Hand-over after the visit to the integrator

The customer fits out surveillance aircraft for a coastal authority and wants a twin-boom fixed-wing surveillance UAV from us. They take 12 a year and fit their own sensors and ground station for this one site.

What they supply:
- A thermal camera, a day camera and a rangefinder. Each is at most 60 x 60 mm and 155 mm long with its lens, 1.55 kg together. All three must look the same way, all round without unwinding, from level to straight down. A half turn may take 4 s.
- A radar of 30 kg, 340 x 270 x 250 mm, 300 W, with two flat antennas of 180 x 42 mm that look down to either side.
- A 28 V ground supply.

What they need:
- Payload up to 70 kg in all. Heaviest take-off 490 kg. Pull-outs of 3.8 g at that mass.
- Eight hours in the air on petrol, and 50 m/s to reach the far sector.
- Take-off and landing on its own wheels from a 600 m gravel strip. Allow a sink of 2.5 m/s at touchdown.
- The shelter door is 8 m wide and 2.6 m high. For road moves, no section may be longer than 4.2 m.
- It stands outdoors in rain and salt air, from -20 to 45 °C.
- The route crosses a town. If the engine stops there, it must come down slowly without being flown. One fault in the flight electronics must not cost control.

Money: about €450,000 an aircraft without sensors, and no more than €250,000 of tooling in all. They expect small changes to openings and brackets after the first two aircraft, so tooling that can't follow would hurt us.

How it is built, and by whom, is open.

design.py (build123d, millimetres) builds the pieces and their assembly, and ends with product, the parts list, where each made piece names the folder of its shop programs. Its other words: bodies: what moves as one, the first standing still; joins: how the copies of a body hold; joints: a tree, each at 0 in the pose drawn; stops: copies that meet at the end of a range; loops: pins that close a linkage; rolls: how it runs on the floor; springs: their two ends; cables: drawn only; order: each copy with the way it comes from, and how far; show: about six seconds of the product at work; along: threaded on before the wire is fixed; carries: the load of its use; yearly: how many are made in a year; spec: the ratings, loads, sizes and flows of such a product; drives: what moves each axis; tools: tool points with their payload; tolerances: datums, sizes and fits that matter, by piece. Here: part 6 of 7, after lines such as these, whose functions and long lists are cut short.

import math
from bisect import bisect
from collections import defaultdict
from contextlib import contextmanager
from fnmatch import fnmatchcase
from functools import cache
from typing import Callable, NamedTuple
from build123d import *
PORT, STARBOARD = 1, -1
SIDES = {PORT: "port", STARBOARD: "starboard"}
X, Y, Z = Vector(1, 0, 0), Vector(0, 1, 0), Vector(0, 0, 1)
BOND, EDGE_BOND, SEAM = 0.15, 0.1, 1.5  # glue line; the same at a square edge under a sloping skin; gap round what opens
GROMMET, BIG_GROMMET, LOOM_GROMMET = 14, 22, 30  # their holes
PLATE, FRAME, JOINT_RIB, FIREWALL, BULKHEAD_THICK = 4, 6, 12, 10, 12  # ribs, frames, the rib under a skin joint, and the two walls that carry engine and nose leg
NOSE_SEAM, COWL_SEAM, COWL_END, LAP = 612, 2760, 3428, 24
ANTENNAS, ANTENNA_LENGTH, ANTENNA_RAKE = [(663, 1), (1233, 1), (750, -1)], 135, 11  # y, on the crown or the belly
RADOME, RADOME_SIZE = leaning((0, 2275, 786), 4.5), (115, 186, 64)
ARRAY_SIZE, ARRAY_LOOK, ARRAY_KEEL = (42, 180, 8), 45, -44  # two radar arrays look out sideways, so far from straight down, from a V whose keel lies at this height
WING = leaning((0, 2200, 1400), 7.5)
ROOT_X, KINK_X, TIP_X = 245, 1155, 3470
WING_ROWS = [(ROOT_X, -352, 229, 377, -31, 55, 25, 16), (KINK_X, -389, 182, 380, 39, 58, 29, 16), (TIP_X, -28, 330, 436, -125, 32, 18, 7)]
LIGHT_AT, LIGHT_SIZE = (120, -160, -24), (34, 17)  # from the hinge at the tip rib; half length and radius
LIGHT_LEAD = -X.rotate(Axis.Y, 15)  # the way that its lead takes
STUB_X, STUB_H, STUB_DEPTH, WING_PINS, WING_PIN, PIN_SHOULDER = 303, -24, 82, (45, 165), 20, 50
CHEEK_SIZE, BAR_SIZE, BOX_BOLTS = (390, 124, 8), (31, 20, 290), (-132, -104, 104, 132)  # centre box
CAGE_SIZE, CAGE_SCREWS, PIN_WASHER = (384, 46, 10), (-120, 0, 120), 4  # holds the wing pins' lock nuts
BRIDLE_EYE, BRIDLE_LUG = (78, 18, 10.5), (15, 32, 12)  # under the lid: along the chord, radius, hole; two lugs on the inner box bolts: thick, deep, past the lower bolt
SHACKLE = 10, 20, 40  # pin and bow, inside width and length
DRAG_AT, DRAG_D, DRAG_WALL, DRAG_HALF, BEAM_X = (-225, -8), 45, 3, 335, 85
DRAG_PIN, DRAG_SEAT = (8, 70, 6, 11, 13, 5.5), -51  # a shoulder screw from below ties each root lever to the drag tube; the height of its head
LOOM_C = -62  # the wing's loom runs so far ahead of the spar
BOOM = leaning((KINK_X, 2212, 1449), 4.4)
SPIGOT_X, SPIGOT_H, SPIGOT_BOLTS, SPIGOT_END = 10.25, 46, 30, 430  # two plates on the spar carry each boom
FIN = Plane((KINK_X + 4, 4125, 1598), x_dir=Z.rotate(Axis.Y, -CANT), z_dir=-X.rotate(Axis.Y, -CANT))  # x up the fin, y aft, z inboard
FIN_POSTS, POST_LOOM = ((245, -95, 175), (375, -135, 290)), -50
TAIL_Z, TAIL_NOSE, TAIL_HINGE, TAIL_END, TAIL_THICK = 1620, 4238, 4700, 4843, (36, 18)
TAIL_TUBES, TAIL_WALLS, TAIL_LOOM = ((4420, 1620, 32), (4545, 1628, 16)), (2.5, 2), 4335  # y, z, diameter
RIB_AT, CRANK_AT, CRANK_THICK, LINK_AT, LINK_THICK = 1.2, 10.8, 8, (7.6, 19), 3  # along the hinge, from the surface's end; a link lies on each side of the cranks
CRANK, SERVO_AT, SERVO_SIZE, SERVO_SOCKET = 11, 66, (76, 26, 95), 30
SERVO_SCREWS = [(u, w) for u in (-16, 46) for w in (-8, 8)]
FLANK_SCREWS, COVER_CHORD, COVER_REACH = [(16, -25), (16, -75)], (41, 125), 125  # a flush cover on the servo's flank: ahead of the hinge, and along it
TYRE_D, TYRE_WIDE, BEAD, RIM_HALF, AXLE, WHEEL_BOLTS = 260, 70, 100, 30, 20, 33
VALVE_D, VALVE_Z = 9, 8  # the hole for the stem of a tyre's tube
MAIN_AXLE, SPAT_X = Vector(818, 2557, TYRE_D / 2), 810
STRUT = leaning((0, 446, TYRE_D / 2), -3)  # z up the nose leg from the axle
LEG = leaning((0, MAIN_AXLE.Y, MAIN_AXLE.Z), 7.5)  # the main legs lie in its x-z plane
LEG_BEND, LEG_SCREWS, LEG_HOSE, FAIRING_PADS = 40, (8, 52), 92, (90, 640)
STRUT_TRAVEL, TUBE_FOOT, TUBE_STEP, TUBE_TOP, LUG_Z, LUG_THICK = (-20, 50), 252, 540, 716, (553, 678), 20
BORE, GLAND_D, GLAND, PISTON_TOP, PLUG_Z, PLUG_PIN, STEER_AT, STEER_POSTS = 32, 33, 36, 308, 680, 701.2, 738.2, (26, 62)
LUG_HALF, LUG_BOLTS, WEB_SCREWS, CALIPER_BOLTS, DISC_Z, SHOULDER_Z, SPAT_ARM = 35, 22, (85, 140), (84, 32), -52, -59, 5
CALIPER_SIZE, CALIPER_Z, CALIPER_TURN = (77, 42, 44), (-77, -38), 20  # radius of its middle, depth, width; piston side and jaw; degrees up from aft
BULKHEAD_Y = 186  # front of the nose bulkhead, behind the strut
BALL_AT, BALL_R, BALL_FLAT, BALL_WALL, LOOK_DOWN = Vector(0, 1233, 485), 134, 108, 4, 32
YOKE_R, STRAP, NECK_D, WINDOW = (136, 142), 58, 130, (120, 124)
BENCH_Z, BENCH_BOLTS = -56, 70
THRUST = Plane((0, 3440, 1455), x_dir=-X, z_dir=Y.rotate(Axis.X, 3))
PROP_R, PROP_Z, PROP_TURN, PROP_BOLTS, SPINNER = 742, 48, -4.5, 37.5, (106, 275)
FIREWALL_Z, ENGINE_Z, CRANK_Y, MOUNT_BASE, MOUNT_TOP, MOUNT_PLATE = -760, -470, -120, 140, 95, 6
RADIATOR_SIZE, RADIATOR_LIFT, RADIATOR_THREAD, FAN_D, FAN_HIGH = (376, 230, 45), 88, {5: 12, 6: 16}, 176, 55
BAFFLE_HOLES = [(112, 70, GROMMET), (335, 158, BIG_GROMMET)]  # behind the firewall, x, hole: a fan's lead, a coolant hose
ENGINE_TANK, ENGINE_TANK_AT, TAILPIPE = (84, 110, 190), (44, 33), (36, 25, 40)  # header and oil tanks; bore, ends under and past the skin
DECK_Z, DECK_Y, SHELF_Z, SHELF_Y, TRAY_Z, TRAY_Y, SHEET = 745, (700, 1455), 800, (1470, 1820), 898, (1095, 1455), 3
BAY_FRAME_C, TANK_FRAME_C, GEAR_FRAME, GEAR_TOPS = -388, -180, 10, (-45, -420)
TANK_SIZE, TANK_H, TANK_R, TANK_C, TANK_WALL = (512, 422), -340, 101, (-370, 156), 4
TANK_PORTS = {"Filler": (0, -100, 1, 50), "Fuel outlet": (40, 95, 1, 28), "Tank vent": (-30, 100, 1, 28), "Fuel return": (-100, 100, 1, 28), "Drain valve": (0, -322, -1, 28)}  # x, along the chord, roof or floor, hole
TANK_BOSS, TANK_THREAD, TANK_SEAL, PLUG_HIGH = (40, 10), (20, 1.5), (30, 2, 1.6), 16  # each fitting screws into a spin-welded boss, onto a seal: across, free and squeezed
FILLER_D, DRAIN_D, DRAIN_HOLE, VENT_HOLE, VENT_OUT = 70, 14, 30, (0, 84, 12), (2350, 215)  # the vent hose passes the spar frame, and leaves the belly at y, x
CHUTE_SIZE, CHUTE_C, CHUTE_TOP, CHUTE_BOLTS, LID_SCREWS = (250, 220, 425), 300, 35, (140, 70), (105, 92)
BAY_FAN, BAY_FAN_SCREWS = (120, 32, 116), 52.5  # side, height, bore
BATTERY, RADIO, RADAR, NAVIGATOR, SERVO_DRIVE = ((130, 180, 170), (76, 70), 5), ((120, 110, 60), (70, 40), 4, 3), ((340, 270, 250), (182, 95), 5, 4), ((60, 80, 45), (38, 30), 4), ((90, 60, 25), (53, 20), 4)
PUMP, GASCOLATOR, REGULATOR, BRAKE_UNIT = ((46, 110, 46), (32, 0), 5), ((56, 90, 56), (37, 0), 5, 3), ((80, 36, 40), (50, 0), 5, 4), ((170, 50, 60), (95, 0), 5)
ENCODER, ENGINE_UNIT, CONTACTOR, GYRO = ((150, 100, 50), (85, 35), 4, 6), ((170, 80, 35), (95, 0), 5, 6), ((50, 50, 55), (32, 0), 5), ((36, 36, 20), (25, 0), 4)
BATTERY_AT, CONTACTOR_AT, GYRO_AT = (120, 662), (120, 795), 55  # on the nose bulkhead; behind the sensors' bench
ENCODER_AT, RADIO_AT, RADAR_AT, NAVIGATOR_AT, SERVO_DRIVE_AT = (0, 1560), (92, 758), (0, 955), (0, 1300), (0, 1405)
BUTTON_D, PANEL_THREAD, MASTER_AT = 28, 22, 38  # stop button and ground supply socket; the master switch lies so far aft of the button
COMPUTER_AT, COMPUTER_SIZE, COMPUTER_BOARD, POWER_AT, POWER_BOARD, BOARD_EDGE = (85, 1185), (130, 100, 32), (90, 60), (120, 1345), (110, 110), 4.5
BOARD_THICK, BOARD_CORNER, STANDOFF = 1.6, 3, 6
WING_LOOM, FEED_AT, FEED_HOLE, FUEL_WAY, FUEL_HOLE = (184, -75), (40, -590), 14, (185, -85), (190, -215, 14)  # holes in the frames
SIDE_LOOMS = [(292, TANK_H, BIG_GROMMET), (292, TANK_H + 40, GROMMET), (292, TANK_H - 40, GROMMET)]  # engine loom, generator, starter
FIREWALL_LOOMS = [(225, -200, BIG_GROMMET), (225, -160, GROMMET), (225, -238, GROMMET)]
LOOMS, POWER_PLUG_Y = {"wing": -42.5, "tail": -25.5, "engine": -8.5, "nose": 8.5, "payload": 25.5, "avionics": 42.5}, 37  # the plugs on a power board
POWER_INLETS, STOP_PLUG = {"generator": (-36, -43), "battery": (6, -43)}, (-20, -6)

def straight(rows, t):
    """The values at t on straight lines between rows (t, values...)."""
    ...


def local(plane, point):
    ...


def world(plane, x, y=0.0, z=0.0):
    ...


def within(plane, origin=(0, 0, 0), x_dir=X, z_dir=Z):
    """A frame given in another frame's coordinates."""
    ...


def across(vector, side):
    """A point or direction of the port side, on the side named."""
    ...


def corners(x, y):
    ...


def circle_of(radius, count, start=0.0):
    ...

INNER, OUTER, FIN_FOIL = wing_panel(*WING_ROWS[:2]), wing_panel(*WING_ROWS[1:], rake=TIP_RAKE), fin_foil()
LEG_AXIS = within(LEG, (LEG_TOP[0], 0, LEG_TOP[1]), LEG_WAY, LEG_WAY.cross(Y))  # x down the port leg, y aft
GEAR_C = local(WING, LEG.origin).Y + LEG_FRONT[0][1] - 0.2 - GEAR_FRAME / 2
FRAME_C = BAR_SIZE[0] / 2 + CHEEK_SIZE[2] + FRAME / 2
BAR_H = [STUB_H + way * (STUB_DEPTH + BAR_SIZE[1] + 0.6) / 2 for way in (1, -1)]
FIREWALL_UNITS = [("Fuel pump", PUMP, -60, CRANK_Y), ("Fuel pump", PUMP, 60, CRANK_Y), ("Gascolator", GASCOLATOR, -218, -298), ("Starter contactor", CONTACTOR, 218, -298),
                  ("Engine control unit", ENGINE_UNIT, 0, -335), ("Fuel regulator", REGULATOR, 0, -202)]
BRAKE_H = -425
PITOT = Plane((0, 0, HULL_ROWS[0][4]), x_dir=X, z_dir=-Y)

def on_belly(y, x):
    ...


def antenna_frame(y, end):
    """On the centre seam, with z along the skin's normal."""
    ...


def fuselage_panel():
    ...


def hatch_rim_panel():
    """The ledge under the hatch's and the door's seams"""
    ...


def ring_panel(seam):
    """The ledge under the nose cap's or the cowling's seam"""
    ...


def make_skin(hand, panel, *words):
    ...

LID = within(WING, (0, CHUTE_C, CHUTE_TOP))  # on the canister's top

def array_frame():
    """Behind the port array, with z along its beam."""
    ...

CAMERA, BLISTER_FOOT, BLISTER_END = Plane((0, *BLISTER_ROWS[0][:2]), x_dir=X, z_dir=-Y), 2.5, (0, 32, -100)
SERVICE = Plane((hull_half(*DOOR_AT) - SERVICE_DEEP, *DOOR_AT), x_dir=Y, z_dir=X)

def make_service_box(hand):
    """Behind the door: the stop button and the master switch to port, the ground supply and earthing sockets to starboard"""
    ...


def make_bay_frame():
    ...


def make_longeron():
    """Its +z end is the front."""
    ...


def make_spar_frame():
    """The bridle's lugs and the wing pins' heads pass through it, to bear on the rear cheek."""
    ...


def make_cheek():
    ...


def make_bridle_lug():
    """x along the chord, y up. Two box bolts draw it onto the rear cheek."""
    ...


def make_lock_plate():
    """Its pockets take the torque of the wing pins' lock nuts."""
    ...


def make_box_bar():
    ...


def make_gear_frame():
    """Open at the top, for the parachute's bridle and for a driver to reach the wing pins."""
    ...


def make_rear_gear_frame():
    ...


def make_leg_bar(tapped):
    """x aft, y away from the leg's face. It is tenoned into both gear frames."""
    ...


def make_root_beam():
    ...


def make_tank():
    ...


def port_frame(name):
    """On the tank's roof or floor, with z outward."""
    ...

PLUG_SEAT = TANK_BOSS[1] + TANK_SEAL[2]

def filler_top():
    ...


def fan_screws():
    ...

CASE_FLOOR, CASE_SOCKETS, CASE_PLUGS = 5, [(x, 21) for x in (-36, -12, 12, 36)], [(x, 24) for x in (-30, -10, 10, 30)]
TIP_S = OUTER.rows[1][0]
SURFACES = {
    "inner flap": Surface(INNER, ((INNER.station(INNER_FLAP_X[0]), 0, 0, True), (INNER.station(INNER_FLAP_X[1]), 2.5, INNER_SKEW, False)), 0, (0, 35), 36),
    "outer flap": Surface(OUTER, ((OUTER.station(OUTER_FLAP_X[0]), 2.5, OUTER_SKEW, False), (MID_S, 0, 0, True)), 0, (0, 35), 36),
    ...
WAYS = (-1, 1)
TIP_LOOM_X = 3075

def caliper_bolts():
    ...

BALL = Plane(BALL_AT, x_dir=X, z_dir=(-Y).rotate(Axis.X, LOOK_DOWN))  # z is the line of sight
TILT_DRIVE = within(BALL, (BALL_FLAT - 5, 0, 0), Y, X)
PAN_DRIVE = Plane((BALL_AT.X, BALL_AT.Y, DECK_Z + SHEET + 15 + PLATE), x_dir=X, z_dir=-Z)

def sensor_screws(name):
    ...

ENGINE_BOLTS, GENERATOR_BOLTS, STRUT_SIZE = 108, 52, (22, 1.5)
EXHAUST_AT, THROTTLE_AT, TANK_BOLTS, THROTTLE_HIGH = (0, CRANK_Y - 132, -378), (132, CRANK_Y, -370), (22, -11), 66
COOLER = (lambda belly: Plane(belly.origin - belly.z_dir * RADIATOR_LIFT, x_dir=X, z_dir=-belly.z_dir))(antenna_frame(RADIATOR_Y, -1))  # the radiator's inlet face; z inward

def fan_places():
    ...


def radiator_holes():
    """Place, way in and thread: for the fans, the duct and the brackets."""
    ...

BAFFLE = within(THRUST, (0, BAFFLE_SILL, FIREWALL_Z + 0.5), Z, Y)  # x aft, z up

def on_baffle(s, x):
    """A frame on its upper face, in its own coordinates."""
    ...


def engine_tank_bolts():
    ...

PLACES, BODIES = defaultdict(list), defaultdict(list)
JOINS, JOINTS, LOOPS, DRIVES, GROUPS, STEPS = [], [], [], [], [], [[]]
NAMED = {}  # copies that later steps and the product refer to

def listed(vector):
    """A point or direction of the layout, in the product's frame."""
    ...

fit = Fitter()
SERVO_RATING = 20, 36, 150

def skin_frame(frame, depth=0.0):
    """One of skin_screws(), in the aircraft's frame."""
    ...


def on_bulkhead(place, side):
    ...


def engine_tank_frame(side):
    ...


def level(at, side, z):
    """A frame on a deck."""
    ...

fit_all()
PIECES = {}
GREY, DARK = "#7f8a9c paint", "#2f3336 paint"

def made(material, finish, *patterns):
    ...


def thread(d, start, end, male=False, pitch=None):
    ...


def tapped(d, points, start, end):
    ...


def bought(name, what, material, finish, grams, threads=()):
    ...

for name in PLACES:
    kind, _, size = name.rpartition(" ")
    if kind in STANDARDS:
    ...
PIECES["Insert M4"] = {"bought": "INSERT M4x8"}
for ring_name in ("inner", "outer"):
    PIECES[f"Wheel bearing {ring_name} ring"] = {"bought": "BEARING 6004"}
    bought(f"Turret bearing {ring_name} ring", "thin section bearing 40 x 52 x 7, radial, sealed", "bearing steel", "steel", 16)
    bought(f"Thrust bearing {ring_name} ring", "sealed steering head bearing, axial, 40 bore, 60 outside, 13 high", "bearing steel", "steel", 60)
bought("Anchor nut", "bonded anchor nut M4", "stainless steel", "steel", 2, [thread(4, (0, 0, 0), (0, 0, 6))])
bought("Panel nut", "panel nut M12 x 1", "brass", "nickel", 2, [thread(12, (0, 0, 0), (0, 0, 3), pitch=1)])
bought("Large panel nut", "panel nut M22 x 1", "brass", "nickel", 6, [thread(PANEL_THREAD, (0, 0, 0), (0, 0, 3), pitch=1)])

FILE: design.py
bought("Link screw", "hexagon head shoulder screw 5 x 12, M4, hardened and ground", "steel", "blackened steel", 3, [thread(4, (0, 0, 0), (0, 0, -4), True)])
bought("Crank bush", "wrapped plain bush 5 x 7 x 8, PTFE lined", "bronze", "bronze", 1)
bought("Arm bush", "wrapped plain bush 18 x 20 x 8, PTFE lined", "bronze", "bronze", 4)
bought("Shear screw", "nylon button head screw M4 x 12", "PA6", GREY, 0.2, [thread(4, (0, 0, 0), (0, 0, -12), True)])
bought("Shim washer", "washer for clevis pins ISO 8738 20 x 30 x 4", "steel", "steel", 12)
bought("Scissor washer", "shim washer DIN 988 8 x 14 x 1.5", "steel", "steel", 1)
bought("Snubbing washer", "snubbing washer 10.5 x 44 x 4", "steel", "zinc steel", 45)
bought("Tank liner", "closed-cell NBR foam strip 12 x 12, 1450 long", "foam", "black rubber", 30)
STRUT_DAMPER = "hydraulic damper cartridge 16 x 75 stroke, 2 kN at 2 m/s both ways, with bump rubber"
bought("Damper case", STRUT_DAMPER, "steel", "steel", 210, [thread(8, (0, 0, PLUG_Z), (0, 0, PLUG_Z + 10), True)])
bought("Damper rod", STRUT_DAMPER, "steel", "chrome", 120, [thread(10, (0, 0, PISTON_TOP + 10), (0, 0, PISTON_TOP - 18), True)])
bought("Damper bumper", STRUT_DAMPER, "rubber NBR", "black rubber", 5)
bought("Scissor screw", "shoulder screw ISO 7379 8 x 10, M6", "steel", "blackened steel", 11, [thread(6, (0, 0, 0), (0, 0, -8), True)])
bought("Wing pin", "shoulder screw ISO 7379 20 x 50, M16", "steel", "blackened steel", 225, [thread(16, (0, 0, 0), (0, 0, -22), True)])
bought("Drag pin", "shoulder screw ISO 7379 8 x 70, M6", "steel", "blackened steel", 35, [thread(DRAG_PIN[2], (0, 0, 0), (0, 0, -DRAG_PIN[3]), True)])
bought("Spring pin", "slotted spring pin ISO 8752 5 x 16", "spring steel", "blackened steel", 2)
for d in (GROMMET, BIG_GROMMET, LOOM_GROMMET):
    bought(f"Grommet {d}", f"push-in cable grommet for a {d} hole", "rubber EPDM", "black rubber", 1)
bought("Large washer", "large washer ISO 7093 10.5 x 30 x 2.5", "steel", "zinc steel", 12)
bought("Pitot port", "flush pitot port 8 x 14 with collar and hose tail", "stainless steel", "steel", 6)
bought("Hinge bush", "flanged plain bush 10 x 12 x 5, PTFE lined", "bronze", "bronze", 2)
bought("Steering bush", "wrapped plain bush 40 x 44 x 20, PTFE lined", "bronze", "bronze", 38)
bought("Wiper", "rod wiper 28 x 34 x 3", "rubber NBR", "black rubber", 1)
bought("Servo spacer", "aluminium spacer 12 x 6.4 x 35", "aluminium", "aluminium", 8)
bought("Disc spacer", "steel spacer 12 x 6.4 x 18", "steel", "zinc steel", 11)
bought("Tray post", "male-female hexagon standoff M5 x 150 + 8, 10 across flats", "aluminium", "aluminium", 35, [thread(5, (0, 0, 0), (0, 0, -8), True), thread(5, (0, 0, 150), (0, 0, 138))])
bought("Standoff M3", "male-female hexagon standoff M3 x 6 + 4, 5.5 across flats", "brass", "brass", 1, [thread(3, (0, 0, 0), (0, 0, -4), True), thread(3, (0, 0, 6), (0, 0, 1))])
bought("Engine isolator", "half of a two-piece engine mount 44 x 22, 70 Shore, with steel sleeve for an M10 through bolt", "steel and rubber", "black rubber", 60)
bought("Turret isolator", "rubber buffer mount 15 x 15 M4, stud 10 mm and tapped hole", "steel and rubber", "black rubber", 7, [thread(4, (0, 0, 0), (0, 0, -10), True), thread(4, (0, 0, 15), (0, 0, 9))])
bought("Tyre", "aircraft tyre 260 x 70 with tube and bent valve, 100 rim", "rubber", "black rubber", 1300)
bought("Caliper", "hydraulic disc brake caliper, 25 piston", "aluminium", "black paint", 260, tapped(6, caliper_bolts(), SHOULDER_Z, SHOULDER_Z + 13))
bought("Brake unit", "electric brake master cylinder 28 V 3 A with two outlets", "aluminium", "aluminium", 1200)
flanks = [thread(4, (u, way * SERVO_SIZE[1] / 2, z), (u, way * (SERVO_SIZE[1] / 2 - 10), z)) for u, z in FLANK_SCREWS for way in WAYS]
for name, words, grams in (("Servo", "", 640), ("Flap servo", " and holding brake", 730)):
    what = f"brushless servo actuator 28 V 4 A, 20 N m, 150 deg/s, with driver, encoder{words}"
    bought(name + " case", what, "aluminium", "black paint", grams, tapped(4, SERVO_SCREWS, RIB_AT, RIB_AT - 10) + flanks)
    bought(name + " shaft", what, "steel", "steel", 20)
bought("Motor stator", "frameless brushless gimbal motor 28 V 6 A, 85 outside, 13 stack, 51 bore, 1.4 N m", "laminated silicon steel and copper", "copper", 335)
bought("Motor rotor", "frameless brushless gimbal motor 28 V 6 A, 85 outside, 13 stack, 51 bore, 1.4 N m", "steel ring with neodymium magnets", "nickel", 120)
bought("Encoder ring", "absolute ring encoder 40 bore, 20 bit, 5 V", "steel", "steel", 35)
bought("Encoder reader", "absolute ring encoder 40 bore, 20 bit, 5 V", "aluminium", "black paint", 45)
bought("Slip ring stator", "capsule slip ring, 24 ways 5 A and video", "aluminium", "black paint", 70)
bought("Slip ring rotor", "capsule slip ring, 24 ways 5 A and video", "plastic", "black plastic", 30)
bought("Turret amplifier", "two-axis servo amplifier 28 V 10 A", "aluminium", "black paint", 220)
bought("Window", "domed multispectral sensor window 120 x 124, clear from 0.4 to 12 um", "zinc sulphide", "#14181f plastic", 130)
for name, what, grams in (("Thermal camera", "cooled thermal camera core 28 V 15 W", 900), ("Day camera", "zoom block camera 28 V 5 W", 350), ("Rangefinder", "eye-safe laser rangefinder 28 V 5 W", 300)):
    bought(name, what, "aluminium", "black paint", grams, tapped(4, sensor_screws(name), 0, 10))
bought("Gyro", "three-axis rate gyro for gimbal stabilisation 5 V 1.5 W", "aluminium", "black paint", 55)
bought("Video encoder", "payload computer and video encoder 28 V 25 W, with recorder, two video inputs and three Ethernet ports", "aluminium", DARK, 900)
bought("Nose camera", "dome camera 30 mm, 28 V 2 W", "glass", "#14181f plastic", 40)
bought("Radar", "imaging radar transceiver 28 V 300 W with Ethernet, two antenna ports and a finned cooling duct", "aluminium", DARK, 30000, tapped(4, fan_screws(), RADAR[0][2], RADAR[0][2] - 10))
bought("Bay fan", "axial fan 120 x 32, 28 V 20 W, 0.03 m3/s at 150 Pa", "PBT-GF30", "black plastic", 330)
bought("Radar antenna", "X-band slot array antenna 180 x 42, beam 9 x 38 degrees", "aluminium", "aluminium", 160)
bought("Battery", "sealed lead-acid aircraft battery 24 V 13 Ah with fuse", "plastic", "black plastic", 9500)
bought("Radio", "data link transceiver 28 V 40 W, 10 Mbit/s, with Ethernet and RS-485", "aluminium", DARK, 1500)
bought("Navigator", "inertial and satellite navigation unit with air data 28 V 6 W", "aluminium", DARK, 450)
bought("Antenna", "rod antenna 135 mm, M6 stud", "steel", "#4a5058 paint", 25, [thread(6, (0, 0, 0), (0, 0, -14), True)])
bought("Socket", "circular panel socket M12 x 1, keyed, 8 ways", "brass", "nickel", 18, [thread(12, (0, 0, 0), (0, 0, -10), True, 1)])
bought("Earthing socket", "earthing socket for the refuelling lead, M12 x 1", "brass", "nickel", 18, [thread(12, (0, 0, 0), (0, 0, -10), True, 1)])
bought("Master switch", "locking toggle switch, two poles, 28 V 15 A", "steel", "nickel", 30, [thread(12, (0, 0, 0), (0, 0, 11), True, 1)])
bought("Stop switch", "latching stop button 22 mm with guard collar, two poles, 28 V 5 A", "aluminium", DARK, 60, [thread(PANEL_THREAD, (0, 0, 0), (0, 0, -12), True, 1)])
bought("Ground socket", "coaxial ground supply socket, two poles, 28 V 150 A", "brass", "nickel", 160, [thread(PANEL_THREAD, (0, 0, 0), (0, 0, -12), True, 1)])
for name in ("Battery contactor", "Starter contactor"):
    bought(name, "sealed contactor 28 V 200 A, coil 0.2 A", "plastic", "black plastic", 350)
bought("Engine control unit", "engine control unit 28 V with two RS-485 ports; fused outputs for ignitions, injectors, pumps, throttle, fans and starter", "aluminium", "black paint", 750)
bought("Tip light port", "navigation light, red LED 28 V 3 W", "PC", "#b3241c plastic", 30)
bought("Tip light starboard", "navigation light, green LED 28 V 3 W", "PC", "#1f8a4c plastic", 30)
bought("Parachute", "ballistic recovery parachute for 490 kg in its canister, with bridle, own battery and a firing unit with two RS-485 ports", "aluminium", DARK, 20000, tapped(4, corners(*LID_SCREWS), 0, -10))
for name, part, male, grams in (("Shackle bow", "bow", False, 75), ("Shackle pin", "wire-locked screw pin", True, 32)):
    bought(name, f"{part} of a forged D shackle 10 x 20 x 40, working load 15 kN, breaking load 43 kN", "stainless steel", "steel", grams, [thread(SHACKLE[0], (0, 0, SHACKLE[1] / 2), (0, 0, SHACKLE[1] / 2 + SHACKLE[0]), male)])
bought("Filler", "flush fuel filler with sealed cap, 50 hose tail, vent nipple and bonding tab", "aluminium", GREY, 240)
bought("Filler neck", "spin-weld hose neck 50", "HDPE", "white plastic", 45)
bought("Filler hose", "fuel filler hump hose, 50 bore, with bonding wire", "rubber NBR", "black rubber", 200)
bought("Hose clip", "worm-drive hose clip DIN 3017, 50 to 70", "stainless steel", "steel", 28)
bought("Tank boss", "spin-weld tank boss with a brass thread M20 x 1.5", "HDPE", "white plastic", 25, [thread(TANK_THREAD[0], (0, 0, TANK_BOSS[1]), (0, 0, -TANK_WALL), pitch=TANK_THREAD[1])])
bought("Tank seal", "flat seal 20 x 30 x 2, FKM", "rubber FKM", "black rubber", 1.5)
for name, what, grams in (("Tank vent", "fuel tank vent with float and roll-over valve", 45), ("Fuel return", "fuel return elbow", 40), ("Drain valve", "flush fuel drain valve", 45),
                          ("Fuel outlet", "fuel pick-up with dip tube, strainer, level sender and shut-off valve", 160)):
    bought(name, what + ", M20 x 1.5, with bonding tab", "aluminium", "aluminium", grams, [thread(TANK_THREAD[0], (0, 0, PLUG_SEAT), (0, 0, -2), True, TANK_THREAD[1])])
bought("Fuel pump", "electric fuel pump 28 V 2 A, 3 bar", "aluminium", "aluminium", 550)
bought("Gascolator", "gascolator with fuel filter and two outlets", "aluminium", "aluminium", 350)
bought("Fuel regulator", "fuel pressure regulator 3 bar with return port, and a check valve in each of its two inlets", "aluminium", "aluminium", 260)
ENGINE = "twin-rotor petrol aero motor 48 kW with 2.3:1 reduction gear, coolant and oil pumps, rotor fan, ignition and speed pickup"
bought("Engine case", ENGINE, "aluminium", "aluminium", 34000, [
    *tapped(10, [(x, y + CRANK_Y) for x, y in circle_of(ENGINE_BOLTS, 4, 45)], ENGINE_Z, ENGINE_Z + 24),
    *tapped(6, [(x, y + CRANK_Y) for x, y in circle_of(GENERATOR_BOLTS, 4, 45)], ENGINE_Z, ENGINE_Z + 16),
    *(thread(8, Vector(EXHAUST_AT) + Z * (way * 72), Vector(EXHAUST_AT) + (0, 18, way * 72)) for way in WAYS),
    *(thread(6, Vector(THROTTLE_AT) + Z * (way * 38), Vector(THROTTLE_AT) + (-16, 0, way * 38)) for way in WAYS)])
bought("Engine shaft", ENGINE, "steel", "steel", 1700, tapped(8, circle_of(PROP_BOLTS, 6), 0, -17.5))
bought("Generator", "starter-generator 28 V 2 kW with regulator, blocking diode and a start terminal of its own", "aluminium", "black paint", 4200)
bought("Silencer", "stainless steel silencer for 48 kW, lagged, with heat shield", "stainless steel", "steel", 2200)
bought("Tailpipe", "stainless slip-on tailpipe 36 x 85 with clamp band", "stainless steel", "steel", 150)
bought("Radiator", "aluminium coolant radiator 376 x 230 x 45, 30 kW", "aluminium", "black paint", 2600, [thread(d, at, at + along * RADIATOR_THREAD[d]) for at, along, d in radiator_holes()])
bought("Cooling fan", "shrouded brushless axial fan 176 mm, 28 V 300 W, 0.3 m3/s at 450 Pa", "PA6-GF30", "black plastic", 850)
bought("Baffle seal", "silicone baffle seal strip 1.5 thick, 1300 long", "silicone", "#b5532a rubber", 35)
bought("Air filter", "air box with panel filter and clamp band, 50 spigot", "PA6", "black plastic", 300)
for name, what in (("Header tank", "coolant header tank 1.6 l with pressure cap"), ("Oil tank", "oil tank 1.6 l with cap")):
    bought(name, what, "aluminium", "aluminium", 400, tapped(6, [(x, TANK_BOLTS[1]) for x, _ in engine_tank_bolts()], 0, 12))
bought("Throttle body", "throttle body 40 bore with servo 28 V 1 A, 3 N m", "aluminium", "aluminium", 650)
bought("Throttle butterfly", "throttle body 40 bore with servo 28 V 1 A, 3 N m", "brass", "brass", 25)
bought("Propeller", "three-blade composite pusher propeller 1480, pitch 1650, six M8 on 75", "carbon over wood", DARK, 3400)

made("spring steel", "steel", "Strut spring")
made("FR4", "green", "* board")
made("HDPE", "white plastic", "Tank")
made("foam", "black rubber", "Tank pad", "Tank stop", "Ball gasket")
made("aluminium 5052-H32", "aluminium", "* ring port", "* ring starboard", "Hatch rim *")
made("aluminium 5052-H32", GREY, "Fuselage *", "Nose cap *", "Hatch *", "Cowling *", "Door *")
made("aluminium 6061-T6", GREY, "* skin*", "Leg fairing *", "Spinner")
made("PA12", GREY, "Parachute lid", "Radome", "Camera blister", "*pat front*", "*pat rear*", "Wing tip *", "Root fillet *", "Boom root *", "Fin foot", "Fin cap", "Pod *", "Yoke", "Ball", "Ball lid", "Bay vent", "* cover *")
made("PA12", "white plastic", "Service box *", "* strap", "Radiator duct", "Array seat")
made("plywood", GREY, "* keel")
made("aluminium 6061-T6", GREY, "* servo rib", "* hinge rib")
made("aluminium 6061-T6", "aluminium", "* rib", "* rib at *", "Former *", "Cradle *", "Fairing pad *", "Tank frame", "Tank floor", "Inner flap spar", "Outer flap spar", "Aileron spar", "Elevator spar", "Rudder spar")
made("aluminium 7075-T6", "aluminium", "Keel beam", "Bay frame", "Spar frame", "Firewall", "Root beam")
made("aluminium 7075-T6", "aluminium", "Wing spar", "Spar doubler", "Tip spar", "* lever", "Boom spigot", "Drag tube", "Front tail tube", "Cheek", "Bridle lug", "Box bar", "Lock plate", "*ear frame", "Leg bar", "Leg nut bar", "Bulkhead",
     "Boom cap", "* hinge arm", "Crush plate", "* steering lug", "Steering web", "Backplate", "Idler hub", "Rim half", "Steering plug", "Drive shaft", "Trunnion")
made("aluminium 7075-T6", GREY, "Collar", "* scissor link", "Steering tube")
made("aluminium 5052-H32", "aluminium", "Deck", "Shelf", "Tray", "Computer lid", "Baffle")
made("aluminium 6061-T6", "aluminium", "* tube", "Longeron", "Chute bearer", "Radiator bracket", "* fin post", "Steering plate", "Turret plate", "Bench", "Drive housing", "Drive cap", "Computer case", "* spacer", "Axle cap")
made("phosphor bronze", "bronze", "Gland", "Piston head")
made("alloy steel 42CrMo4", "chrome", "Piston")
made("alloy steel 42CrMo4", "blackened steel", "* axle", "Drive hub", "Crank", "Link", "Tapped link")
made("alloy steel 42CrMo4", "black paint", "Main leg *")
made("stainless steel 304", "steel", "Fire sheet", "Spat arm")
made("stainless steel 420", "steel", "Brake disc")
made("structural steel S355", "zinc steel", "Fork", "Torque plate")
made("structural steel S355", "black paint", "Mount *")


# ---------------------------------------------------------------- cables and hoses

# Looms part at keyed in-line plugs at the wing roots, the boom joints and the hatch; they are drawn unbroken and without their ties
CABLES = []
LOOM_RISE = {"wing": 75, "tail": 75, "engine": 50, "nose": 100, "payload": 150, "avionics": 125}


def cable(d, *way, side=PORT, finish="black rubber"):
    """Straight between points of the layout, with bends of four diameters. A body's name holds for the points after it."""
    body, marks = "airframe", []
    for word in way:
        if isinstance(word, str):
            body = word
        else:
            marks.append((body, across(word, side)))
    runs = [b - a for (_, a), (_, b) in zip(marks, marks[1:])]
    free = [run.length * (0.9 if k in (0, len(runs) - 1) else 0.48) for k, run in enumerate(runs)]
    points = [(*marks[0], runs[0])]
    for k, (body, corner) in enumerate(marks[1:-1]):
        back = min(max(4 * d * math.tan(math.radians(runs[k].get_angle(runs[k + 1]) / 2)), 2 * d), *free[k : k + 2])
        points += [(body, corner + run.normalized() * (way * back), run) for way, run in zip(WAYS, runs[k : k + 2])]
    points.append((*marks[-1], runs[-1]))
    CABLES.append({"d": d, "finish": finish, "through": [[body, [round(v, 1) for v in listed(at)], listed(run.normalized())] for body, at, run in points]})


def on_power_board(side, x, y):
    return Vector(side * POWER_AT[0] + x, POWER_AT[1] + y, TRAY_Z + SHEET + STANDOFF + BOARD_THICK)


def rising(point, height):
    return [point, point + Z * height]


def lead(side, loom, strand, trunk, *rest, d=4, finish="black rubber"):
    """One of six strands from a loom's plug: beside the others along the trunk, then on its own."""
    i, j = strand // 2 - 1, strand % 2 - 0.5
    shift = Vector(4.2 * i, 5.5 * j, 4.2 * (i + j))
    start = rising(on_power_board(side, LOOMS[loom] + shift.X, POWER_PLUG_Y + shift.Y), LOOM_RISE[loom] + shift.Z)
    cable(d, *start, *(across(p, side) + shift for p in trunk), *(across(p, side) for p in rest), finish=finish)


def into_socket(frame, unit, end, height, column=0):
    """Down into the front (-1), middle (0) or rear (1) socket of a bought box."""
    return [world(frame, column * unit[0][0] / 4, end * unit[0][1] / 4, unit[0][2] + 10 + above) for above in (height, 0)]


def into_servo(frame, height=25):
    return [world(frame, SERVO_SOCKET, 0, RIB_AT - SERVO_SIZE[2] - 10 - above) for above in (height, 0)]


def servo_frame(name):
    foil, ends, driven = SURFACES[name][:3]
    return within(foil.hinge(ends[driven][0], WAYS[driven]), (SERVO_AT, 0, 0))


def in_wing(x, c=LOOM_C):
    height, camber = straight(WING_ROWS, x)[3::3]
    return world(WING, x, c, height + 0.6 * camber)

def wire_wing(side):
    """Three servos and the light in the wing, and two servos in the tail."""
    x, h = WING_LOOM
    root = [(x - 14, 1460, 1030), world(WING, x, BAY_FRAME_C - 60, h), world(WING, x, DRAG_AT[0], h), world(WING, x + 16, LOOM_C - 60, STUB_H), world(WING, x + 16, LOOM_C, STUB_H), in_wing(STUB_X + 30)]
    outer = [*root, in_wing(KINK_X)]
    for strand, (name, trunk, slot) in enumerate((("inner flap", root, 520), ("outer flap", outer, 1430))):
        ahead, socket = into_servo(servo_frame(name), slot - into_servo(servo_frame(name))[1].X)
        lead(side, "wing", strand, [*trunk, in_wing(slot)], in_wing(slot, 30), ahead, socket)
    outer += [in_wing(TIP_LOOM_X - 45), in_wing(TIP_LOOM_X, 5), in_wing(TIP_LOOM_X + 30, 50)]
    lead(side, "wing", 2, outer, *into_servo(servo_frame("aileron"), 120))
    tip, light = within(OUTER.plane, (TIP_S + BOND, 0, 0)), Vector(LIGHT_AT)
    lead(side, "wing", 3, outer, *(world(tip, p) for p in (Vector(-60, -200, 0), Vector(20, -200, 0), light + LIGHT_LEAD * 60, light + LIGHT_LEAD * LIGHT_SIZE[1])), d=3)
    turn = local(BOOM, (KINK_X, TAIL_LOOM, TAIL_Z - 4))
    for strand, way in ((4, -1), (5, 1)):
        tube = [world(WING, KINK_X, c, SPIGOT_H + way * 2.2) for c in (LOOM_C, 25)] + [world(BOOM, 0, s, z + way * 2.2) for s, z in ((110, 9), (turn.Y - 80, 9), (turn.Y, turn.Z))]
        if way < 0:
            ahead, socket = into_servo(servo_frame("elevator"), 70)
            rest = [(KINK_X - 60, TAIL_LOOM, TAIL_Z - 1), (ahead.X, TAIL_LOOM, TAIL_Z), (ahead.X, TAIL_TUBES[0][0] - 25, TAIL_Z - 24), (ahead.X, TAIL_TUBES[1][0], TAIL_Z - 15), ahead, socket]
        else:
            rest = [(KINK_X + 30, TAIL_LOOM, TAIL_Z - 4), *(world(FIN, *p) for p in ((-20, 205, -27), (POST_LOOM, 205, 0), (POST_LOOM, 400, 0), (0, 470, 0))), *into_servo(servo_frame("rudder"), 44)]
        lead(side, "tail", strand, [*root, in_wing(KINK_X - 45)], *tube, *rest)


def bay(x, y, z):
    """A point of the engine bay, x toward port."""
    return world(THRUST, -x, y, z)


def on_firewall(k):
    _, unit, x, y = FIREWALL_UNITS[k]
    return within(THRUST, (x, y, FIREWALL_Z + 0.5)), unit


def past_tank(k):
    """A way from the hatch to the gear frame, and one through the firewall."""
    (x, h, _), (wall_x, wall_y, _) = SIDE_LOOMS[k], FIREWALL_LOOMS[k]
    return [(x - 120, 1450, 975 + h - TANK_H), (x - 30, 1470, 975 + h - TANK_H), world(WING, x, BAY_FRAME_C - 60, h), world(WING, x, GEAR_C + 40, h)], [bay(wall_x, wall_y, FIREWALL_Z + z) for z in (-60, 90)]


def wire_engine_bay(side):
    """Each bus takes the generator and feeds the engine control unit, which switches an ignition and a pump on each side."""
    beside_tank, wall = past_tank(1)
    generator = [bay(x, CRANK_Y + y, ENGINE_Z - 45) for x, y in ((200, -52), (120, -52), (100, 0), (65, 0))]
    cable(10, *rising(on_power_board(side, *POWER_INLETS["generator"]), 150), *(across(p, side) for p in (*beside_tank, *wall, *generator)), finish="red rubber")
    beside_tank, wall = past_tank(0)
    control = lambda end, height: into_socket(*on_firewall(4), end, height, -1)
    lead(side, "engine", 2, [*beside_tank, wall[0], bay(*FIREWALL_LOOMS[0][:2], FIREWALL_Z + 120)], bay(150, -300, FIREWALL_Z + 120), *control(1, 30))
    pump = FIREWALL_UNITS[1][2] + PUMP[0][0] / 2
    cable(4, *control(1, 50)[::-1], *(bay(pump + 16, y, FIREWALL_Z + z) for y, z in ((-220, 70), (CRANK_Y, 70), (CRANK_Y, 36))), bay(pump, CRANK_Y, FIREWALL_Z + 36), side=side)
    cable(6, *control(0, 32)[::-1], bay(160, -240, -620), bay(182, -190, ENGINE_Z), bay(182, -190, -340), bay(160, -190, -250), bay(160, CRANK_Y - 40, -250), bay(111, CRANK_Y - 40, -250), side=side)
    ramp = on_baffle(BAFFLE_HOLES[0][0], -BAFFLE_HOLES[0][1])
    fan = [*(world(BAFFLE, ramp.offset(z).origin) for z in (30, -14)), world(COOLER, fan_places()[0][0] - 15, -15, RADIATOR_SIZE[2] + FAN_HIGH)]
    cable(6, *control(-1, 20)[::-1], *fan, side=side, finish="red rubber")
    chute = [world(LID, x, 0, TANK_H - CHUTE_TOP + 20) for x in (230, CHUTE_SIZE[0] / 2)]
    lead(side, "avionics", 1, beside_tank, *chute)
    if side == PORT:
        through_wall = [*control(0, 36)[::-1], bay(150, -270, FIREWALL_Z + 110), bay(FIREWALL_LOOMS[0][0] + 3, FIREWALL_LOOMS[0][1] - 5, FIREWALL_Z + 110), bay(FIREWALL_LOOMS[0][0] + 3, FIREWALL_LOOMS[0][1] - 5, FIREWALL_Z - 50)]
        cable(3, *through_wall, *(p + WING.y_dir * 30 for p in chute))  # stops the engine before it fires
        cable(3, *through_wall, *(world(WING, FUEL_WAY[0] + 6, c, FUEL_WAY[1]) for c in (GEAR_C + 60, GEAR_C - 40)), *(world(port_frame("Fuel outlet"), x, y, PLUG_SEAT + 4) for x, y in ((60, 34), (0, 34), (0, 18))))
    else:
        lead(side, "nose", 1, beside_tank, *(world(WING, x, GEAR_C + 40, BRAKE_H) for x in (160, BRAKE_UNIT[0][0] / 2)))
        cable(4, *control(0, 36)[::-1], bay(165, -250, -630), bay(168, CRANK_Y + 38, -560), *(bay(THROTTLE_AT[0] + 36, CRANK_Y + 38, THROTTLE_AT[2] - z) for z in (90, 22)), side=side)
        cable(3, *control(-1, 15)[::-1], *(bay(x, FIREWALL_UNITS[3][3], FIREWALL_Z + 35) for x in (150, FIREWALL_UNITS[3][2] - CONTACTOR[0][0] / 2)), side=side)
        cable(6, bay(0, CRANK_Y - 65, ENGINE_Z - 45), bay(0, CRANK_Y - 110, ENGINE_Z - 45), bay(20, -240, -600), *control(-1, 24), side=side, finish="red rubber")  # the fans' supply
        beside_tank, wall = past_tank(2)
        start = [*into_socket(on_bulkhead(CONTACTOR_AT, PORT), CONTACTOR, 1, 50)[::-1], *through_bulkhead(55, 800), (90, 780, 1030), (150, 900, 1040), (170, 1300, 1020)]
        cable(10, *start, *beside_tank, wall[0], bay(*FIREWALL_LOOMS[2][:2], FIREWALL_Z + 110), *(across(p, side) for p in into_socket(*on_firewall(3), 1, 45)), side=side, finish="red rubber")
        cable(10, *into_socket(*on_firewall(3), -1, 40)[::-1], *(across(bay(x, CRANK_Y + y, ENGINE_Z - 70), side) for x, y in ((190, -90), (75, -75), (46, -46))), finish="red rubber")


def through_bulkhead(x, z):
    """Aft through its window."""
    return [world(STRUT, x, BULKHEAD_Y + y, z) for y in (-60, 60)]


def wire_nose(side):
    """The equipment under the hatch."""
    forward = [(150, 1290, 1030), (120, 800, 1025), world(STRUT, 30, BULKHEAD_Y + 70, 860), world(STRUT, 30, BULKHEAD_Y - 50, 860)]
    battery, contactor, radio = on_bulkhead(BATTERY_AT, PORT), on_bulkhead(CONTACTOR_AT, PORT), level(RADIO_AT, side, DECK_Z)
    computer = level(COMPUTER_AT, side, TRAY_Z)
    cable(10, *into_socket(battery, BATTERY, 1, 30)[::-1], world(battery, -20, 125, BATTERY[0][2] + 20), *into_socket(contactor, CONTACTOR, -1, 60), side=side, finish="red rubber")
    feed = [(100, 1200, 1090), (80, 820, 1060), *through_bulkhead(48, 840)[::-1], *into_socket(contactor, CONTACTOR, 1, 35)]
    cable(10, *rising(on_power_board(side, *POWER_INLETS["battery"]), 175), *(across(p, side) for p in feed), finish="red rubber")
    coil = [*through_bulkhead(40, 785)[::-1], *(world(contactor, x, 0, 35) for x in (-50, -CONTACTOR[0][0] / 2))]
    cable(3, *(world(SERVICE, MASTER_AT, 3 * side, z) for z in (-30, -60)), (190, 1110, 1025), (100, 800, 1020), *(across(p, side) for p in coil))
    encoder = level(ENCODER_AT, 1, SHELF_Z)
    cable(5, *into_socket(radio, RADIO, 0, 205)[::-1], (side * 60, 900, 1075), (side * 45, 1400, 1100), *into_socket(encoder, ENCODER, 1, 200, side), finish="blue rubber")
    cable(4, *rising(on_power_board(side, *STOP_PLUG), 45), (side * 175, 1270, 955), (175, 1200 + 30 * side, 955), *(world(SERVICE, 0, 3 * side, z) for z in (-75, -27)))
    sockets = [[world(computer, x, COMPUTER_SIZE[1] / 2 + y, z) for y in (6, 34)] for x, z in CASE_SOCKETS]
    for (x, z), plug in zip(CASE_SOCKETS, CASE_PLUGS):
        cable(2, *(world(computer, p) for p in ((*plug, CASE_FLOOR + STANDOFF + BOARD_THICK), (*plug, z), (x, COMPUTER_SIZE[1] / 2 - 10, z))))
    lead(side, "avionics", 0, [], *(across(p, side) for p in (sockets[0][1] + Z * 60, *sockets[0][::-1])))
    cable(4, *sockets[1], sockets[1][1] + Z * 110, *into_socket(radio, RADIO, 1, 214))
    cable(4, *sockets[2], sockets[2][1] + Z * 85, *(p + X * (side * 3) for p in into_socket(level(NAVIGATOR_AT, 1, TRAY_Z), NAVIGATOR, -1, 51)))
    other = rising(on_power_board(-side, LOOMS["avionics"] + 4.2, POWER_PLUG_Y - 2.75), 195)
    cable(4, *sockets[3], sockets[3][1] + Z * (170 + 5 * side), *other[::-1])  # to the other side's servos
    stud = [world(antenna_frame(*place), 0, 0, -14) for place in ANTENNAS]
    if side == PORT:
        lead(side, "nose", 2, forward, *into_servo(within(STRUT, (0, 0, STEER_AT), Y, -Z), 30))
        radar = level(RADAR_AT, 1, DECK_Z)
        lead(side, "payload", 2, [], *into_socket(radar, RADAR, -1, 65, 1), d=6)
        lead(side, "payload", 0, [], *(world(radar, 45, y, RADAR[0][2] + BAY_FAN[1] / 2) for y in (110, BAY_FAN[0] / 2)), d=3)
        cable(5, *into_socket(radar, RADAR, -1, 80, -1)[::-1], (25, 1150, 1125), *into_socket(encoder, ENCODER, 0, 220, 1), finish="blue rubber")
        cable(4, *into_socket(radio, RADIO, -1, 130)[::-1], (0, 740, 950), (0, stud[0].Y - 12, 950), stud[0])
        cable(4, *into_socket(level(NAVIGATOR_AT, 1, TRAY_Z), NAVIGATOR, 1, 120)[::-1], (0, 1100, 1120), stud[1] - Z * 70, stud[1])
    else:
        lead(side, "nose", 2, [], *into_socket(level(SERVO_DRIVE_AT, 1, TRAY_Z), SERVO_DRIVE, 1, 75), d=6)
        camera = [(30, 470, 950), *(world(CAMERA, 0, y, z) for y, z in ((-25, -110), (8, -62), (8, -14)))]
        lead(side, "payload", 3, forward, *camera, d=3)
        cable(3, *into_socket(encoder, ENCODER, -1, 170, -1)[::-1], *(across(p, side) + Z * 12 for p in forward), *(across(p, side) for p in camera), finish="blue rubber")
        lead(side, "payload", 5, [], *(across(p, side) for p in into_socket(encoder, ENCODER, 0, 150, -1)))
        cable(4, *into_socket(radio, RADIO, -1, 40)[::-1], (0, ANTENNAS[2][0], 858), stud[2])
        supply = [*(world(SERVICE, 0, 0, z) for z in (-27, -62)), (190, 1060, 1040), (110, 810, 1010), *through_bulkhead(28, 790)[::-1], *into_socket(contactor, CONTACTOR, -1, 45)]
        cable(10, *supply, side=side, finish="red rubber")


def wire_sensors():
    """The radar's two feeds, and the turret: to the slip ring, then down the yoke and through the trunnion."""
    radar, belly = level(RADAR_AT, 1, DECK_Z), RADOME.origin.Y - 125
    for side in SIDES:
        x = FEED_AT[0] + 2.5 * side
        way = [(x, 1790, 1070), (x, 1835, 840), *(world(WING, x, c, FEED_AT[1] - 2) for c in (BAY_FRAME_C - 30, TANK_FRAME_C + 20)), (2.5 * side, belly, 790), (2.5 * side, belly, 748)]
        array = [across(world(array_frame(), 0, -y, ARRAY_SIZE[2] / 2), side) for y in (ARRAY_SIZE[1] / 2 + 12, ARRAY_SIZE[1] / 2)]
        cable(4, *into_socket(radar, RADAR, 1, 70, side)[::-1], *way, *array)
    amplifier = into_socket(level(SERVO_DRIVE_AT, 1, TRAY_Z), SERVO_DRIVE, -1, 55)[::-1]
    for x, ends in ((0, [(0, 0, -87)]), (-5, [(-5, 0, -115), (0, 38, -100), (0, 38, -34)]), (5, [(5, 0, -115), (58, 0, -100), (58, 0, -54), (35, 0, -54)])):
        cable(4, *(p + X * x for p in (*amplifier, Vector(15, 1340, 1030), Vector(0, BALL_AT.Y, 1030))), *(world(PAN_DRIVE, p) for p in ends))
    video = [Vector(0, BALL_AT.Y + 5, 1050), *(world(PAN_DRIVE, 0, -5, z) for z in (-120, -87))]
    cable(3, *into_socket(level(ENCODER_AT, 1, SHELF_Z), ENCODER, -1, 180, 1)[::-1], *video, finish="blue rubber")
    drive = local(BALL, TILT_DRIVE.origin).X
    loads = [[(-75, -30, 0), (-56, -30, 0)],
             [(-72, -72, 0), (21, -72, 0), (21, -30, 0)],
             [(-72, 72, 20), (drive - 54, 72, 0), (drive - 54, 35, 0)],
             [(-72, 72, 38), (40, 72, 38), (40, 0, 38), (drive - 34, 0, 38)],
             [(-75, 34, 0), (-51, 34, 0)],
             [(-76, 0, -76), (-60, 0, -100), (GYRO_AT - 40, 0, -104), (GYRO_AT - 9, 0, -98), (GYRO_AT - 9, 0, BENCH_Z - PLATE - GYRO[0][2] - 10)]]
    for k, load in enumerate(loads):
        shift = Y * (1.6 * (k - 2.5))
        yoke = [Z.rotate(Axis.Y, -angle) * (YOKE_R[0] + 2) for angle in range(12, 73, 10)]
        down = [PAN_DRIVE.origin + Z * 39, *(BALL_AT + p for p in (Z * 160, *yoke, X * -131))]
        cable(1.6, "turret pan", *(p + shift for p in down), "turret tilt", world(BALL, -75, 0, 0) + shift, *(world(BALL, p) for p in load), finish="white rubber")


def plumb():
    """Fuel runs through the gascolator to both pumps side by side, and through their check valves to the regulator, which feeds the engine and spills the rest
    to the tank; the tank breathes overboard; coolant goes to the radiator and back, oil to engine and brakes, ram air to the navigator.
    With them: the parachute's aramid bridle, looped through its shackles, and the tyres' valve stems."""
    navigator = level(NAVIGATOR_AT, 1, TRAY_Z)
    cable(5, *(world(PITOT, 0, 0, z) for z in (-14, -120)), *(world(STRUT, -55, y, 860) for y in (0, BULKHEAD_Y + 90)), (-25, 820, 1075), *(world(navigator, -20, 0, NAVIGATOR[0][2] + z) for z in (110, 0)), finish="white rubber")
    first, second, filter_, regulator = (on_firewall(k) for k in (0, 1, 2, 5))
    x, y, _ = FUEL_HOLE

    def to_firewall(name, side):
        tank = [world(port_frame(name), side * out, 0, PLUG_SEAT + PLUG_HIGH / 2) for out in (16, 50)]
        frame = [world(WING, FUEL_WAY[0] - 3, c, FUEL_WAY[1]) for c in (GEAR_C - 60, GEAR_C + 70)]
        return [*tank, *(across(p, side) for p in (*frame, *(bay(x, y, FIREWALL_Z + z) for z in (-50, 104))))]

    for way in ([*to_firewall("Fuel outlet", PORT), *into_socket(*filter_, 1, 38)],
                [*into_socket(*filter_, 0, 52)[::-1], bay(165, -170, FIREWALL_Z + 135), *into_socket(*first, 1, 60)],
                [*into_socket(*filter_, -1, 36)[::-1], bay(150, -190, FIREWALL_Z + 160), *into_socket(*second, 1, 95)],
                [*into_socket(*first, -1, 36)[::-1], *into_socket(*regulator, 1, 42, -1)],
                [*into_socket(*second, -1, 36)[::-1], *into_socket(*regulator, 1, 42, 1)],
                [*into_socket(*regulator, -1, 90, -1)[::-1], *(bay(-THROTTLE_AT[0] - 48, y, z) for y, z in ((-170, -600), (-220, -540), (-220, THROTTLE_AT[2]), (CRANK_Y - 25, THROTTLE_AT[2])))],
                [*to_firewall("Fuel return", STARBOARD), bay(-120, -190, FIREWALL_Z + 104), *into_socket(*regulator, -1, 54, 1)]):
        cable(8, *way)
    vent, out = port_frame("Tank vent"), skin_frame(on_belly(*VENT_OUT))
    crown = [world(WING, VENT_HOLE[0], c, VENT_HOLE[1]) for c in (TANK_PORTS["Filler"][1] + 28, FRAME_C + 50)]
    cable(8, *crown, *(world(vent, 6, 0, z) for z in (110, PLUG_SEAT + PLUG_HIGH)))
    down = [world(WING, x, c, h) for x, c, h in ((196, 80, -50), (204, 75, -126), (278, 100, -165), (282, 135, -480), (250, 135, -535))]
    cable(8, *(world(vent, -6, 0, z) for z in (PLUG_SEAT + PLUG_HIGH, 78)), *(across(p, STARBOARD) for p in (*down, *(world(out, 0, 0, z) for z in (-30, 6)))))
    brakes = within(WING, (0, GEAR_C + GEAR_FRAME / 2, BRAKE_H), -X, Y)
    axle = within(LEG, (MAIN_AXLE.X, 0, 0), Y.rotate(Axis.X, CALIPER_TURN), X)
    for side in SIDES:
        s, x, _ = BAFFLE_HOLES[1]
        radiator = [world(COOLER, x, RADIATOR_SIZE[1] / 2 + y, RADIATOR_SIZE[2] / 2) for y in (0, 51.4)]
        cable(18, *radiator, *(bay(out, CRANK_Y - 64, FIREWALL_Z + 0.5 + s) for out in (x, 103)), side=side)
        cable(8, *(world(engine_tank_frame(-1), 0, 0, ENGINE_TANK[2] + z) for z in (0, 130)), bay(ENGINE_TANK_AT[0], CRANK_Y + 109, -400), side=side)
        leg = [world(LEG_AXIS, s, c, 0) for s, c in ((-110, LEG_HOSE), (100, LEG_HOSE), (780, 26), (840, 26))]
        cable(5, *into_socket(brakes, BRAKE_UNIT, side, 40)[::-1], *leg, *(world(axle, CALIPER_SIZE[0], CALIPER_SIZE[2] / 2 + y, CALIPER_Z[0] + 5) for y in (14, 0)), side=side)
        x, sling, canister = BOX_BOLTS[2], BRIDLE_EYE[0] + SHACKLE[2] - 7, CHUTE_C - CHUTE_SIZE[1] / 2
        loop = [(c, BAR_H[0] + h) for c, h in ((canister, 0), (canister - 14, 0), (sling + 35, 34), (sling, 34), (sling, -40), (canister, -40))]
        cable(10, *(world(WING, x, c, h) for c, h in loop), side=side, finish="#c9a227 plastic")
    for place, side, centre in (("nose", PORT, within(STRUT, (0, 0, 0), Y, X)), *((word, side, within(LEG, (MAIN_AXLE.X, 0, 0), Y, X)) for side, word in SIDES.items())):
        stem = ((-BEAD / 2, VALVE_Z), (-WHEEL_BOLTS - 2, VALVE_Z), (-WHEEL_BOLTS - 2, RIM_HALF + 6))
        cable(6, f"{place} wheel", *(world(centre, x, 0, z) for x, z in stem), side=side, finish="brass")


def bond_fuel_system():
    """Leads tie filler and tank fittings to the centre box, and box and drain to the earthing socket, which is tied to the supply's negative and so to the engine."""
    earth = lambda *way: cable(2.5, *way, finish="#8fae1b rubber")
    socket = [across(world(SERVICE, MASTER_AT, 0, z), STARBOARD) for z in (-7, -30)]
    lock = [world(WING, CAGE_SCREWS[1], -BAR_SIZE[0] / 2 - CHEEK_SIZE[2] - CAGE_SIZE[2] - c, STUB_H) for c in (18, 5)]
    earth(*(world(port_frame("Filler"), 0, y, filler_top() - 36) for y in (28, 46)), *lock)
    fittings = [[world(port_frame(name), 0, -y, PLUG_SEAT + 8) for y in (18, 30)] for name in ("Fuel outlet", "Tank vent", "Fuel return")]
    for fitting in fittings:
        earth(*fitting, *(world(WING, BOX_BOLTS[0], c, BAR_H[1]) for c in (66, 46.5)))
    x, h = WING_LOOM
    frame = [world(WING, -x, c, h - 11) for c in (BAY_FRAME_C - 40, BAY_FRAME_C + 40)]
    earth(*socket, (-170, 1140, 935), (-165, 1460, 1010), *frame, *(world(WING, BOX_BOLTS[0], -c, BAR_H[1]) for c in (60, 31.5)))
    drain = [world(port_frame("Drain valve"), x, 0, PLUG_SEAT + z) for x, z in ((FEED_AT[0], 23), (26, 23), (26, 4), (16, 4))]
    feed = [world(WING, FEED_AT[0], c, FEED_AT[1] + 3.5) for c in (BAY_FRAME_C - 25, BAY_FRAME_C + 25)]
    earth(*socket, (-170, 1140, 925), (-150, 1460, 990), (FEED_AT[0], 1780, 900), (FEED_AT[0], 1838, 845), *feed, *drain)
    earth(*socket, *(across(world(SERVICE, x, 0, z), STARBOARD) for x, z in ((22, -24), (9, -24))))


for side in SIDES:
    wire_wing(side)
    wire_engine_bay(side)
    wire_nose(side)
wire_sensors()
plumb()
bond_fuel_system()


def strut_point(z):
    return listed(world(STRUT, 0, 0, z))


def both(name, port, starboard=None):
    return {f"port {name}": port, f"starboard {name}": port if starboard is None else starboard}


product = {
    "name": "Falco twin-boom surveillance aircraft",
    "yearly": 12,

    "pieces": PIECES,
    "bodies": dict(BODIES),
    # The frames are bonded while the port shell lies in its nest, and the seams between the halves of shells and skins are backed by bonded butt straps, 25 wide, which are not drawn
    # "glue" is toughened epoxy on the airframe's anodised and primed pieces, and retaining compound in bearing seats; "press" is also a tyre's bead, a grommet's lip, a hose on its tail and a clinch nut's collar
    # Hatch, doors and cowling lie on a film of parted sealant, which is not drawn
    # Screws without a lock nut are set with thread locker, and the propeller's are wire-locked
    "joins": JOINS,
    "joints": JOINTS,
    "loops": LOOPS,
    "stops": [{"joint": "nose strut", "at": STRUT_TRAVEL[0], "between": ["Piston head-1", "Gland-1"]}, {"joint": "nose strut", "at": STRUT_TRAVEL[1], "between": ["Piston-1", "Gland-1"]}],
    "springs": [{"copy": "Strut spring-1", "from": ["nose strut", strut_point(PISTON_TOP + 20)], "to": ["nose steering", strut_point(PLUG_Z)]}],
    "carries": [{"on": ["Tank-1"], "newtons": 785}, {"on": ["Deck-1"], "newtons": 690}],  # 80 kg of fuel, 70 kg of payload
    "drives": DRIVES,
    "tools": [{"on": "Bench-1", "at": listed(BALL_AT), "payload_kg": 1}],  # what the ball takes beyond its three sensors; the rated payload rides on the deck
    "rolls": {"along": listed(-Y), "wheels": [[f"{place} wheel", NAMED[f"{place} wheel"]] for place in ("nose", "port", "starboard")]},
    # Rails. The starter-generator (28 V, 70 A) and a battery (24 V, 13 Ah) feed each of two power boards. Each battery has its contactor, and the master switch,
    # a pole to each, drops both: then all is dead. The ground supply (150 A) reaches the starboard battery, and the starter draws from there by its own contactor.
    # Each board has six fused looms. The stop button, a pole to each board, drops the relays of the first four, and with them ignition, pumps and starter:
    #   wing 15 A: two flap servos with their brakes and the aileron servo (4 A each), tip light
    #   tail 10 A: elevator and rudder servos (4 A each)
    #   engine 10 A: the engine control unit, which on either flight computer's word switches both ignitions, both pumps (2 A each), the throttle (1 A) and the
    #     starter contactor, and reads speed, heat and fuel level; its two fans (11 A each) draw straight from the generator, through its own 30 A fuse
    #   nose 15 A: port: steering servo (4 A); starboard: brake unit (3 A) and turret amplifier (10 A), which drives both turret motors, reads their encoders and the gyro (5 V)
    #     and feeds the sensors by the slip ring
    #   payload 20 A: port: radar (12.5 A on the battery) and its fan (1 A); starboard: nose camera and video encoder (1 A)
    #   avionics 5 A: a flight computer (3.3 V inside), through it a radio and the navigator (2 A together), and a line to the parachute's firing unit, which obeys
    #     either side, and has its own battery and a line that stops the engine first
    # Video (blue): the turret's cameras, by the slip ring, and the nose camera reach the video encoder by coaxial lines, the radar by Ethernet; Ethernet leads on to each radio.
    # Each servo has its own driver and encoder; its lead carries 28 V and its side's RS-485 pair. Each flight computer also lies on the other side's pair, by a
    # transceiver of its own, and takes it over if the other falls silent.
    "cables": CABLES,
    "order": GROUPS + STEPS[0],
    "show": [
        {"move": {"propeller": 360, "throttle": 30, **both("aileron", 20, -20), **both("elevator", -35), **both("rudder", 25, -25), "nose steering": 25}, "seconds": 1.2},
        {"move": {"propeller": 900, **both("aileron", -20, 20), **both("elevator", 25), **both("rudder", -25, 25), "nose steering": -25}, "seconds": 1.2, "steady": True},
        {"move": {"propeller": 1620, "throttle": 90, **both("aileron", 0), **both("elevator", 0), **both("rudder", 0), "nose steering": 0, **both("inner flap", 35), **both("outer flap", 35)}, "seconds": 1.2, "steady": True},
        {"move": {"propeller": 2700, "roll": 900, "turret pan": 180, "turret tilt": -50, **both("elevator", -15)}, "seconds": 1.5, "steady": True},
        {"move": {"propeller": 3780, "roll": 2200, "turret pan": 360, "turret tilt": 25, **both("inner flap", 10), **both("outer flap", 10)}, "seconds": 1.5, "steady": True},
    ],
    "tolerances": {"together": [["Link", "Tapped link"]]},  # each pair is drilled clamped together, and stays a pair
    "spec": {
        "size": [None, 7200, None],
        "grams": 340000,  # 420 kg at take-off less 80 kg of fuel, which is an estimate
        "volts": 28,
        # A pull-out at 3.8 g and 490 kg, the heaviest take-off, less the wing's own weight; each wing's lift is spread along its span, and stands here at its centre
        "loads": [
            *({"on": f"Wing spar-{k}", "newtons": 8100, "way": listed(WING.z_dir), "at": listed(across(in_wing(1620, 0), side))} for k, side in enumerate(SIDES, 1)),
            {"on": "Front tail tube-1", "newtons": 1600, "way": listed(-Z)},
            *({"joint": f"{side} {name}", "newton_metres": SERVO_RATING[0]} for side in SIDES.values() for name in SURFACES),
        ],
    },
}


def copies(name, piece):
    return [place * piece for place in PLACES[name]]


if __name__ == "__main__":
    assembly = Compound(children=[
        *copies("Fuselage port", make_skin(PORT, fuselage_panel)),  # Fuselage port
        *copies("Nose ring port", make_skin(PORT, ring_panel, NOSE_SEAM)),  # Nose ring port
        *copies("Hatch rim port", make_skin(PORT, hatch_rim_panel)),  # Hatch rim port
        *copies("Cowl ring port", make_skin(PORT, ring_panel, COWL_SEAM)),  # Cowl ring port
        *copies("Service box port", make_service_box(PORT)),  # Service box port
        *copies("Spar frame", make_spar_frame()),  # Spar frame
        *copies("Cheek", make_cheek()),  # Cheek
        *copies("Bridle lug", make_bridle_lug()),  # Bridle lug
        *copies("Box bar", make_box_bar()),  # Box bar
        *copies("Root beam", make_root_beam()),  # Root beam
        *copies("Bay frame", make_bay_frame()),  # Bay frame
        *copies("Tank", make_tank()),  # Tank
        *copies("Gear frame", make_gear_frame()),  # Gear frame
        *copies("Rear gear frame", make_rear_gear_frame()),  # Rear gear frame
        *copies("Leg nut bar", make_leg_bar(True)),  # Leg nut bar
        *copies("Leg bar", make_leg_bar(False)),  # Leg bar
        *copies("Lock plate", make_lock_plate()),  # Lock plate
        *copies("Longeron", make_longeron()),  # Longeron
